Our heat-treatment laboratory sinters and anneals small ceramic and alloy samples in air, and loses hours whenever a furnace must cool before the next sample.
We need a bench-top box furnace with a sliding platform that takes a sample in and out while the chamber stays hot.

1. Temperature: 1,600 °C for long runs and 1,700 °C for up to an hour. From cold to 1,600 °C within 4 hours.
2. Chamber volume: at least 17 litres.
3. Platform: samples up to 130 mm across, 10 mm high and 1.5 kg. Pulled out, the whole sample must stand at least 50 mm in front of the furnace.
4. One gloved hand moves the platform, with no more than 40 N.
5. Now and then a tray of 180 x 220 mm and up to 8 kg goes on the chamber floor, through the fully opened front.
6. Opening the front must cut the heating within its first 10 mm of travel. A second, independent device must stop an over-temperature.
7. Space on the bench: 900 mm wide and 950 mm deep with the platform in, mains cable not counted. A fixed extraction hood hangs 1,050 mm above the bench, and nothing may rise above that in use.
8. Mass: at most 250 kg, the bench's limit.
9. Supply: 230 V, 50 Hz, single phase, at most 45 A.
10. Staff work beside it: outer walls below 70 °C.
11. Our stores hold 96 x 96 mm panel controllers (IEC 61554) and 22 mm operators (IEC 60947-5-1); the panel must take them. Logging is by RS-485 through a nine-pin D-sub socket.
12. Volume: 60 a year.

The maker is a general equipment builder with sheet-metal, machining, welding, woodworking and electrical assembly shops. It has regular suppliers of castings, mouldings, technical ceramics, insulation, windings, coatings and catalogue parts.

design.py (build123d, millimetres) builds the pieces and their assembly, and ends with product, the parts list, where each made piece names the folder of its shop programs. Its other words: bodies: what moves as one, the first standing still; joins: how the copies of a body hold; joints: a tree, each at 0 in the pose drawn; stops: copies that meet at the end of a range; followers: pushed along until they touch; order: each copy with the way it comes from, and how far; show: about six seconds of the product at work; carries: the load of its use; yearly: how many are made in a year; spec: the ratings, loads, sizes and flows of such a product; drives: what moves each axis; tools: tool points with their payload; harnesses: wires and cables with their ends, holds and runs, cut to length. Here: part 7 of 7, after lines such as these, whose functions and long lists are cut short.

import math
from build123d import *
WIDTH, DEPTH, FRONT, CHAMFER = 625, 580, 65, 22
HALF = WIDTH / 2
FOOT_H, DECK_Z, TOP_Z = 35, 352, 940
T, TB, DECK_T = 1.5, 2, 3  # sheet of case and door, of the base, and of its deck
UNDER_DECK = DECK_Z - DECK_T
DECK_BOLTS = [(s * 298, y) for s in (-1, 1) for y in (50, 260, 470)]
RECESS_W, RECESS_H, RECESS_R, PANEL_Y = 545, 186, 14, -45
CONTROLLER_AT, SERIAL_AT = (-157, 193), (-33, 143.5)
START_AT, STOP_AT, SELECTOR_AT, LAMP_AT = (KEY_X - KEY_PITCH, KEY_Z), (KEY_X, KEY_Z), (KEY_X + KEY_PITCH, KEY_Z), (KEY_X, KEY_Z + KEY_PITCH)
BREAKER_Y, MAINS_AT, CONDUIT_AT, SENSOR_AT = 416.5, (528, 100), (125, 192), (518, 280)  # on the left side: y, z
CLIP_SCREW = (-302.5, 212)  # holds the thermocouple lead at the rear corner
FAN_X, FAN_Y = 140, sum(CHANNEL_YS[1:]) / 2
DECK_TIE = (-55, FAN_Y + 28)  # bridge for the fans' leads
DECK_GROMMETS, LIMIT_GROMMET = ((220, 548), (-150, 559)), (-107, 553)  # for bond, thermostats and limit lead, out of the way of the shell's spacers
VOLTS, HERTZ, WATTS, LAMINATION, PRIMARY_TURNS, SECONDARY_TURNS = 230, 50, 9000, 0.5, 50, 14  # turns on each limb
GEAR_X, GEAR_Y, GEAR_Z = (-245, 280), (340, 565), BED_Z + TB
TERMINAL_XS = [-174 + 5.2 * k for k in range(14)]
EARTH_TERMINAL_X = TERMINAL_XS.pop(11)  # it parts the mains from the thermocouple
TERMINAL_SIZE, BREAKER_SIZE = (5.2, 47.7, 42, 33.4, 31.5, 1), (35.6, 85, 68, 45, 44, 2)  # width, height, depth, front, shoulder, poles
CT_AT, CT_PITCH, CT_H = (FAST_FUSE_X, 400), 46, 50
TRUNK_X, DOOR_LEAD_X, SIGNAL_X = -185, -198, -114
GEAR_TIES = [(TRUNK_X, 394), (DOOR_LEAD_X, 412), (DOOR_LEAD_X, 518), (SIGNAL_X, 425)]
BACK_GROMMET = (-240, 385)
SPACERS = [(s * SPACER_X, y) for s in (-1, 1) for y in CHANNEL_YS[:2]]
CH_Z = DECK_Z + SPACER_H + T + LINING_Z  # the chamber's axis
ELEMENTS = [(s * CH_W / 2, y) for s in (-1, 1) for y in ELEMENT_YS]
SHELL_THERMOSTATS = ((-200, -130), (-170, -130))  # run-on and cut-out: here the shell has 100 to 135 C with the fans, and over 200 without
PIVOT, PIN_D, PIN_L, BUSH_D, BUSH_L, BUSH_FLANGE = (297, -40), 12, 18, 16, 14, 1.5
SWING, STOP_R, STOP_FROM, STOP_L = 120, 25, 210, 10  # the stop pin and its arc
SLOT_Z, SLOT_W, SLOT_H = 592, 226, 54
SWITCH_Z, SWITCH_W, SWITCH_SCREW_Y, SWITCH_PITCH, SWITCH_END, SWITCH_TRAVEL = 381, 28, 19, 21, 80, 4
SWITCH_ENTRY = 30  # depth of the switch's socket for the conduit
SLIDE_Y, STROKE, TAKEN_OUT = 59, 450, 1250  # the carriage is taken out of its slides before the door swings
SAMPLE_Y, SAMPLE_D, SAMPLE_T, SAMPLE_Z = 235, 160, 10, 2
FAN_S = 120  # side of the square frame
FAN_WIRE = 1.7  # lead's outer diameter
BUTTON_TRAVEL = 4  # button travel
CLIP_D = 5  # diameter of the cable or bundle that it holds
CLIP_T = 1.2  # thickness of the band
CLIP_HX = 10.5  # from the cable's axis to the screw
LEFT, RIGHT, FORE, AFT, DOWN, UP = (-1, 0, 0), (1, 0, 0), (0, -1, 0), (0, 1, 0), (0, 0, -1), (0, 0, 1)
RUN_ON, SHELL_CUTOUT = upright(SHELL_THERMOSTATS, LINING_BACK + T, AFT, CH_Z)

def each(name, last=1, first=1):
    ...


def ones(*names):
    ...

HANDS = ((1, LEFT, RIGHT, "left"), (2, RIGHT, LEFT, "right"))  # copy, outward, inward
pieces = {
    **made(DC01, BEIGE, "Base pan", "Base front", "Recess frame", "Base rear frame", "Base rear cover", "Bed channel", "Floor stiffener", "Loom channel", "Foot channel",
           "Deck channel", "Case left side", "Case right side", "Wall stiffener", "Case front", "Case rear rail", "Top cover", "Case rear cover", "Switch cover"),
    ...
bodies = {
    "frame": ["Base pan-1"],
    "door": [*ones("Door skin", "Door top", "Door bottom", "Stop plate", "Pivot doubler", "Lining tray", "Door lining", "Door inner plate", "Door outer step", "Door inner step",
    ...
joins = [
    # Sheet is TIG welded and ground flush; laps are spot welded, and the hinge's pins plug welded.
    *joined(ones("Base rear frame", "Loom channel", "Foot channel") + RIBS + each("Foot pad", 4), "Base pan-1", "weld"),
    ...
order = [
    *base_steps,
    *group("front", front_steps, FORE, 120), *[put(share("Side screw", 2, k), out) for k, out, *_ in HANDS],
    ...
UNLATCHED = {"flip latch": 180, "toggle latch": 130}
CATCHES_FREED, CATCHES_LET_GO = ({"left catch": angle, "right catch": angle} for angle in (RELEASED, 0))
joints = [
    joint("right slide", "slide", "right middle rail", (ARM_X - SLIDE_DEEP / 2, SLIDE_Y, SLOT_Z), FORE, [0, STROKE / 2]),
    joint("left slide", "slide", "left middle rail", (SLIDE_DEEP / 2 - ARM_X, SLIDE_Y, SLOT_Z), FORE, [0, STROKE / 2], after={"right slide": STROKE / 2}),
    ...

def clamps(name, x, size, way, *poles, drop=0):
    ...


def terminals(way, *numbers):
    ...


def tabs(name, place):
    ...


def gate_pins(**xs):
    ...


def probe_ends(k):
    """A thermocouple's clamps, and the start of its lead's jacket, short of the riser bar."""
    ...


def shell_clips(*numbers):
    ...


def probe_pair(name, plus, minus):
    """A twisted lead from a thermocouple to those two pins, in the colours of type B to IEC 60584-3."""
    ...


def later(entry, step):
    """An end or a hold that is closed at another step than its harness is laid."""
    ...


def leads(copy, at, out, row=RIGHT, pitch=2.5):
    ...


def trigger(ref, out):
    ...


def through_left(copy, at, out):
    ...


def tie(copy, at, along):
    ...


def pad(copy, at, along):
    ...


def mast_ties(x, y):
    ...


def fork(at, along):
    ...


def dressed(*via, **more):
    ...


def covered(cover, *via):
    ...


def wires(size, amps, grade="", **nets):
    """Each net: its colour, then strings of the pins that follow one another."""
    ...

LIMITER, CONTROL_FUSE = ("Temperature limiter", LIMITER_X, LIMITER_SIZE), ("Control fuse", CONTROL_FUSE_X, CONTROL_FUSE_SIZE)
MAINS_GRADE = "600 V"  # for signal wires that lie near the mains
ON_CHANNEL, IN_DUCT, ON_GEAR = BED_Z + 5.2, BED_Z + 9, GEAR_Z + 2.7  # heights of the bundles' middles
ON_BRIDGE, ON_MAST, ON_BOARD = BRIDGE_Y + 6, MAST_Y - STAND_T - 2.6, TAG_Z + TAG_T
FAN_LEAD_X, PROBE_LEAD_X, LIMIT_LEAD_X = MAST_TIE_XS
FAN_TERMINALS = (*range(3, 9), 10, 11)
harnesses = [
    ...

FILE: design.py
    {"name": "Gate leads", "after": "Earth nut-2",  # the mains lie between the two cathodes: each pair is twisted by itself, and laid apart from the other
     "ends": {"first": trigger("J2", RIGHT), "second": trigger("J5", RIGHT), "gate1": gate_pins(K1=7, G1=4), "gate2": gate_pins(G2=-4, K2=-7)},
     "runs": [dressed("first", (287, 505, 74), (287, 454, 74), (210, 454, 74), (210, 464, 110), "gate1", cover="twisted"),
              dressed("second", (278, 491, 74), (278, 464, 74), (222, 464, 74), "gate2", cover="twisted")],
     "wires": wires(0.5, 0.2, "silicone", G1=("yellow", "first.1 gate1.G1"), K1=("red", "first.2 gate1.K1"), K2=("red", "second.1 gate2.K2"), G2=("yellow", "second.2 gate2.G2"))},
    {"name": "Current lead", "after": "Earth nut-2",
     "ends": {"coil": leads("Current transformer-1", (CT_AT[0] - 10, CT_AT[1] - 9, GEAR_Z + 14), FORE), "board": trigger("J4", LEFT)},
     "holds": {"pad1": pad("Gear plate-1", (105, 352, ON_GEAR), RIGHT), "pad2": pad("Gear plate-1", (139, 410, ON_GEAR), AFT)},
     "runs": [dressed("coil", (CT_AT[0] - 10, 352, GEAR_Z + 14), (85, 352, ON_GEAR), "pad1", (139, 352, ON_GEAR), "pad2", (139, 452, ON_GEAR), (130, 474, 74), (130, 496, 74), "board",
                      cover="twisted")],
     "wires": wires(0.34, 0.05, MAINS_GRADE, CT1=("white", "coil.1 board.1"), CT2=("black", "coil.2 board.2"))},
    {"name": "Fan leads", "after": "Shell bolt-1",
     "ends": {**{hand: leads(f"Fan frame-{k}", (out[0] * (FAN_X - FAN_S / 2), FAN_Y, UNDER_DECK - 1), inward, AFT, FAN_WIRE) for k, out, inward, hand in HANDS},
              "runon": tabs("Fan thermostat", RUN_ON), "cutout": tabs("Shell thermostat", SHELL_CUTOUT),
              **terminals(AFT, *FAN_TERMINALS), "earth": clamps("Earth terminal", EARTH_TERMINAL_X, TERMINAL_SIZE, AFT, 1)},
     "holds": {"deck": tie("Deck-1", (*DECK_TIE, UNDER_DECK - 3), AFT), "shell": fork((*DECK_GROMMETS[1], 400), DOWN), **mast_ties(FAN_LEAD_X, ON_MAST - 1)},
     "runs": [*[dressed(hand, (DECK_TIE[0], FAN_Y, UNDER_DECK - 3), "deck") for hand in ("left", "right")],
              dressed("deck", (DECK_TIE[0], 478, UNDER_DECK - 3), (DECK_TIE[0], 478, 322), (DECK_TIE[0], 502, 322), (FAN_LEAD_X, 502, 322), (FAN_LEAD_X, ON_MAST - 1, 318), "mast1", cover="sleeve"),
              *[dressed(name, (x, 564, CH_Z + z), (x, 564, CH_Z + z - 20), (*DECK_GROMMETS[1], 420), "shell") for name, (x, z) in zip(("runon", "cutout"), SHELL_THERMOSTATS)],
              dressed("shell", "mast1", "mast2", "mast3", cover="sleeve"),
              *[dressed("mast3", (FAN_LEAD_X, ON_MAST - 1, 145), (x, 538, 115), (x, 538, 84), name)
                for name, x in (("earth", EARTH_TERMINAL_X), *((f"t{k}", TERMINAL_XS[k - 1]) for k in FAN_TERMINALS))]],
     "wires": wires(0.5, 0.1, FAN=("red", "left.1 t7.1", "right.1 t8.1"), NF=("blue", "left.2 t10.1", "right.2 t11.1")) + wires(0.5, 0, PE=("green-yellow", "left.3 earth.1 right.3"))
     + wires(0.75, 1, "PTFE", LF=("red", "t5.1 runon.1"), FAN=("red", "runon.2 t6.1"), COOL=("red", "t3.1 cutout.1"), AIRED=("red", "cutout.2 t4.1"))},
    {"name": "Door switch lead", "after": "Earth nut-2",  # laid while the base is open; the switch hangs by it until the case is on
     "ends": {"switch": later(leads("Door switch-1", (-HALF - SWITCH_W / 2, SWITCH_END - SWITCH_ENTRY, SWITCH_Z), AFT, UP), "Switch screw-1"), **terminals(AFT, 1, 2)},
     "holds": {"socket": {"by": "Door switch-1", "at": (-HALF - SWITCH_W / 2, SWITCH_END - 6, SWITCH_Z), "along": AFT, "after": "Switch screw-1"},
               "gland": through_left("Conduit gland-1", CONDUIT_AT, 8), "mouth": fork((-222, CONDUIT_AT[0], 110), DOWN),
               **{f"gear{k}": tie("Gear plate-1", (*GEAR_TIES[k], ON_GEAR), AFT) for k in (1, 2)}},
     "runs": [dressed("switch", "socket"), covered("conduit 7", "socket", 308, (-335, 135, 367), (-358, 170, 315), (-379, 160, 258), (-373, 135, 211), "gland", 143, "mouth"),
              {**dressed("mouth", (-222, CONDUIT_AT[0], 78), (-192, CONDUIT_AT[0], 78), (-195, 200, IN_DUCT), (-195, GEAR_Y[0], IN_DUCT), (DOOR_LEAD_X, 370, ON_GEAR), "gear1",
                         cover="sleeve"), "in": "Wiring duct-1"},
              dressed("gear1", "gear2", cover="sleeve"),
              *[dressed("gear2", (DOOR_LEAD_X, y, ON_GEAR), (DOOR_LEAD_X, y, 84), (TERMINAL_XS[k - 1], y, 84), f"t{k}") for k, y in ((1, 536), (2, 541))]],
     "wires": wires(0.75, 1, DOOR1=("red", "switch.1 t1.1"), DOOR2=("red", "switch.2 t2.1"))},
    {"name": "Limit lead", "after": "Probe nut-1",  # it stays inside the machine
     "ends": {**probe_ends(2), "strip": {"by": "strip", "at": (LIMIT_LEAD_X, ON_MAST, 135), "along": DOWN}, "limiter": clamps(*LIMITER, AFT, 1, 2)},
     "holds": {**shell_clips(4, 5), "deck": {"by": "Limit grommet-1", "at": (*LIMIT_GROMMET, DECK_Z - DECK_T / 2), "along": DOWN}, **mast_ties(LIMIT_LEAD_X, ON_MAST)},
     "runs": [dressed("probe", "head"), ["head", 115, "shell4", 121, "shell5", 115, "deck", 58, "mast1", 65, "mast2", 65, "mast3", 30, "strip"],
              dressed("strip", (LIMIT_LEAD_X, ON_MAST, 118), (-88, 555, 118), (-84, 571, 112), (-46, 571, 105), "limiter", cover="twisted")],
     **probe_pair("TC2", "limiter.1", "limiter.2")},
    {"name": "Thermocouple lead", "after": "Clip screw-1",
     "ends": {**probe_ends(1), "strip": {"by": "strip", "at": (PROBE_LEAD_X, ON_MAST, 135), "along": DOWN}, **terminals(AFT, 12, 13)},
     "holds": {"rear": {"by": "Rear grommet-1", "at": (BACK_GROMMET[0], DEPTH + T / 2, BACK_GROMMET[1]), "along": AFT, "after": "Rear grommet-1"},
               "side": through_left("Side grommet-1", SENSOR_AT, -TB / 2), **shell_clips(1, 2, 3),
               "clip": {"by": "Lead clip-1", "at": (CLIP_SCREW[0], DEPTH + CLIP_T + CLIP_D / 2, CLIP_SCREW[1] + CLIP_HX), "along": LEFT},
               "deck": pad("Deck-1", (-205, 542, UNDER_DECK - 2.7), RIGHT), **mast_ties(PROBE_LEAD_X, ON_MAST)},
     "runs": [dressed("probe", "head"),
              ["head", 95, "shell1", 165, "shell2", 132, "shell3", 115, "rear", 215, (-243, 608, 365), (-255, 598, 250), "clip", 122, (-343, 552, 250), "side",
               140, "deck", 115, (-150, 542, 338), "mast1", 65, "mast2", 65, "mast3", 30, "strip"],
              *[dressed("strip", (PROBE_LEAD_X, ON_MAST, 120), (x, 548, 102), (x, 548, 84), f"t{k}") for k, x in enumerate(TERMINAL_XS[11:], 12)]],
     **probe_pair("TC1", "t12.1", "t13.1")},
]


def running(turns, out, **more):
    """The fans after so many turns, with the platform so far out."""
    return {"left fan": 360 * turns, "right fan": 360 * turns, "left slide": out / 2, "right slide": out / 2, "platform": out / 2, **more}


show = [
    {"move": running(1, 0, start=BUTTON_TRAVEL), "light": True, "seconds": 0.3},
    {"move": running(5, STROKE, start=0), "seconds": 1.2},
    {"move": running(9, 0), "seconds": 1.2},
    {"move": running(12, STROKE, stop=BUTTON_TRAVEL), "seconds": 0.9},
    {"move": {"stop": 0, **CATCHES_FREED}, "seconds": 0.2},
    {"move": {"platform": TAKEN_OUT - STROKE / 2}, "seconds": 0.8},
    {"move": {"platform": TAKEN_OUT, "left slide": 0, "right slide": 0, **CATCHES_LET_GO, **UNLATCHED}, "seconds": 0.6},
    {"move": {"door": SWING}, "seconds": 1.4},
]

product = {
    "name": "1700 C box furnace with sliding sample platform",
    "yearly": 60,
    "pieces": pieces,
    "bodies": bodies,
    "joins": joins,
    "joints": joints,
    "stops": [{"joint": "door", "at": 0, "between": ["Shut stop-1", "Case front-1"]}, {"joint": "door", "at": SWING, "between": ["Stop plate-1", "Door stop pin-1"]},
              {"joint": "platform", "at": 0, "between": ["Slide drawer rail-2", "Slide buffer-2"]},
              *[{"joint": f"{hand} slide", "at": at, "between": [f"Slide middle rail-{k}", f"Slide {part}-{k}"]}
                for k, *_, hand in HANDS for at, part in ((0, "buffer"), (STROKE / 2, "fixed rail"))]],
    "followers": [{"joint": "door switch", "between": ["Switch plunger-1", "Striker-1"], "toward": 1},
                  {"joint": "bail", "between": [*ones("Toggle latch bail", "Catch plate", "Door skin", "Case front"), *each("Catch screw", 2)], "toward": -1}],
    "drives": [{"joint": f"{hand} fan", "by": [f"Fan frame-{k}", f"Fan rotor-{k}"], "rated": 0.015, "peak": 0.02, "speed": 16200, "brake": False} for k, *_, hand in HANDS],
    "tools": [{"on": "Sample plate-1", "at": (0, SAMPLE_Y, SLOT_Z + SAMPLE_Z + SAMPLE_T), "payload_kg": 2}],
    "carries": [{"on": ["Sample plate-1"], "newtons": 20}, {"on": ["Hearth plate-1"], "newtons": 100}],
    "harnesses": harnesses,
    "order": order,
    "show": show,
    "spec": {
        "size": [800, 815, 950],
        "grams": 200000,
        "volts": VOLTS, "watts": WATTS,
        # The deck carries 1170 N: the charged chamber, the case with rail boxes and carriage, and the door, each taken whole at one of its seats.
        "loads": [{"on": "Deck-1", "newtons": weight, "way": DOWN, "at": (*seat, DECK_Z)} for weight, seat in ((590, SPACERS[0]), (400, DECK_BOLTS[0]), (180, PIVOT))],
        "hot": {**dict.fromkeys(each("Heating element", len(ELEMENTS)), 1750), **dict.fromkeys(each("Cold end", 2 * len(ELEMENTS)), 250)},  # the cold ends above the roof
        "mates": [["Control panel-1", "cutout 96", (CONTROLLER_AT[0], PANEL_Y, CONTROLLER_AT[1]), FORE],
                  *[["Control panel-1", "22 hole", (x, PANEL_Y, z), FORE] for x, z in (START_AT, STOP_AT, SELECTOR_AT, LAMP_AT)], ["Foot-1", "foot M8"]],
    },
}
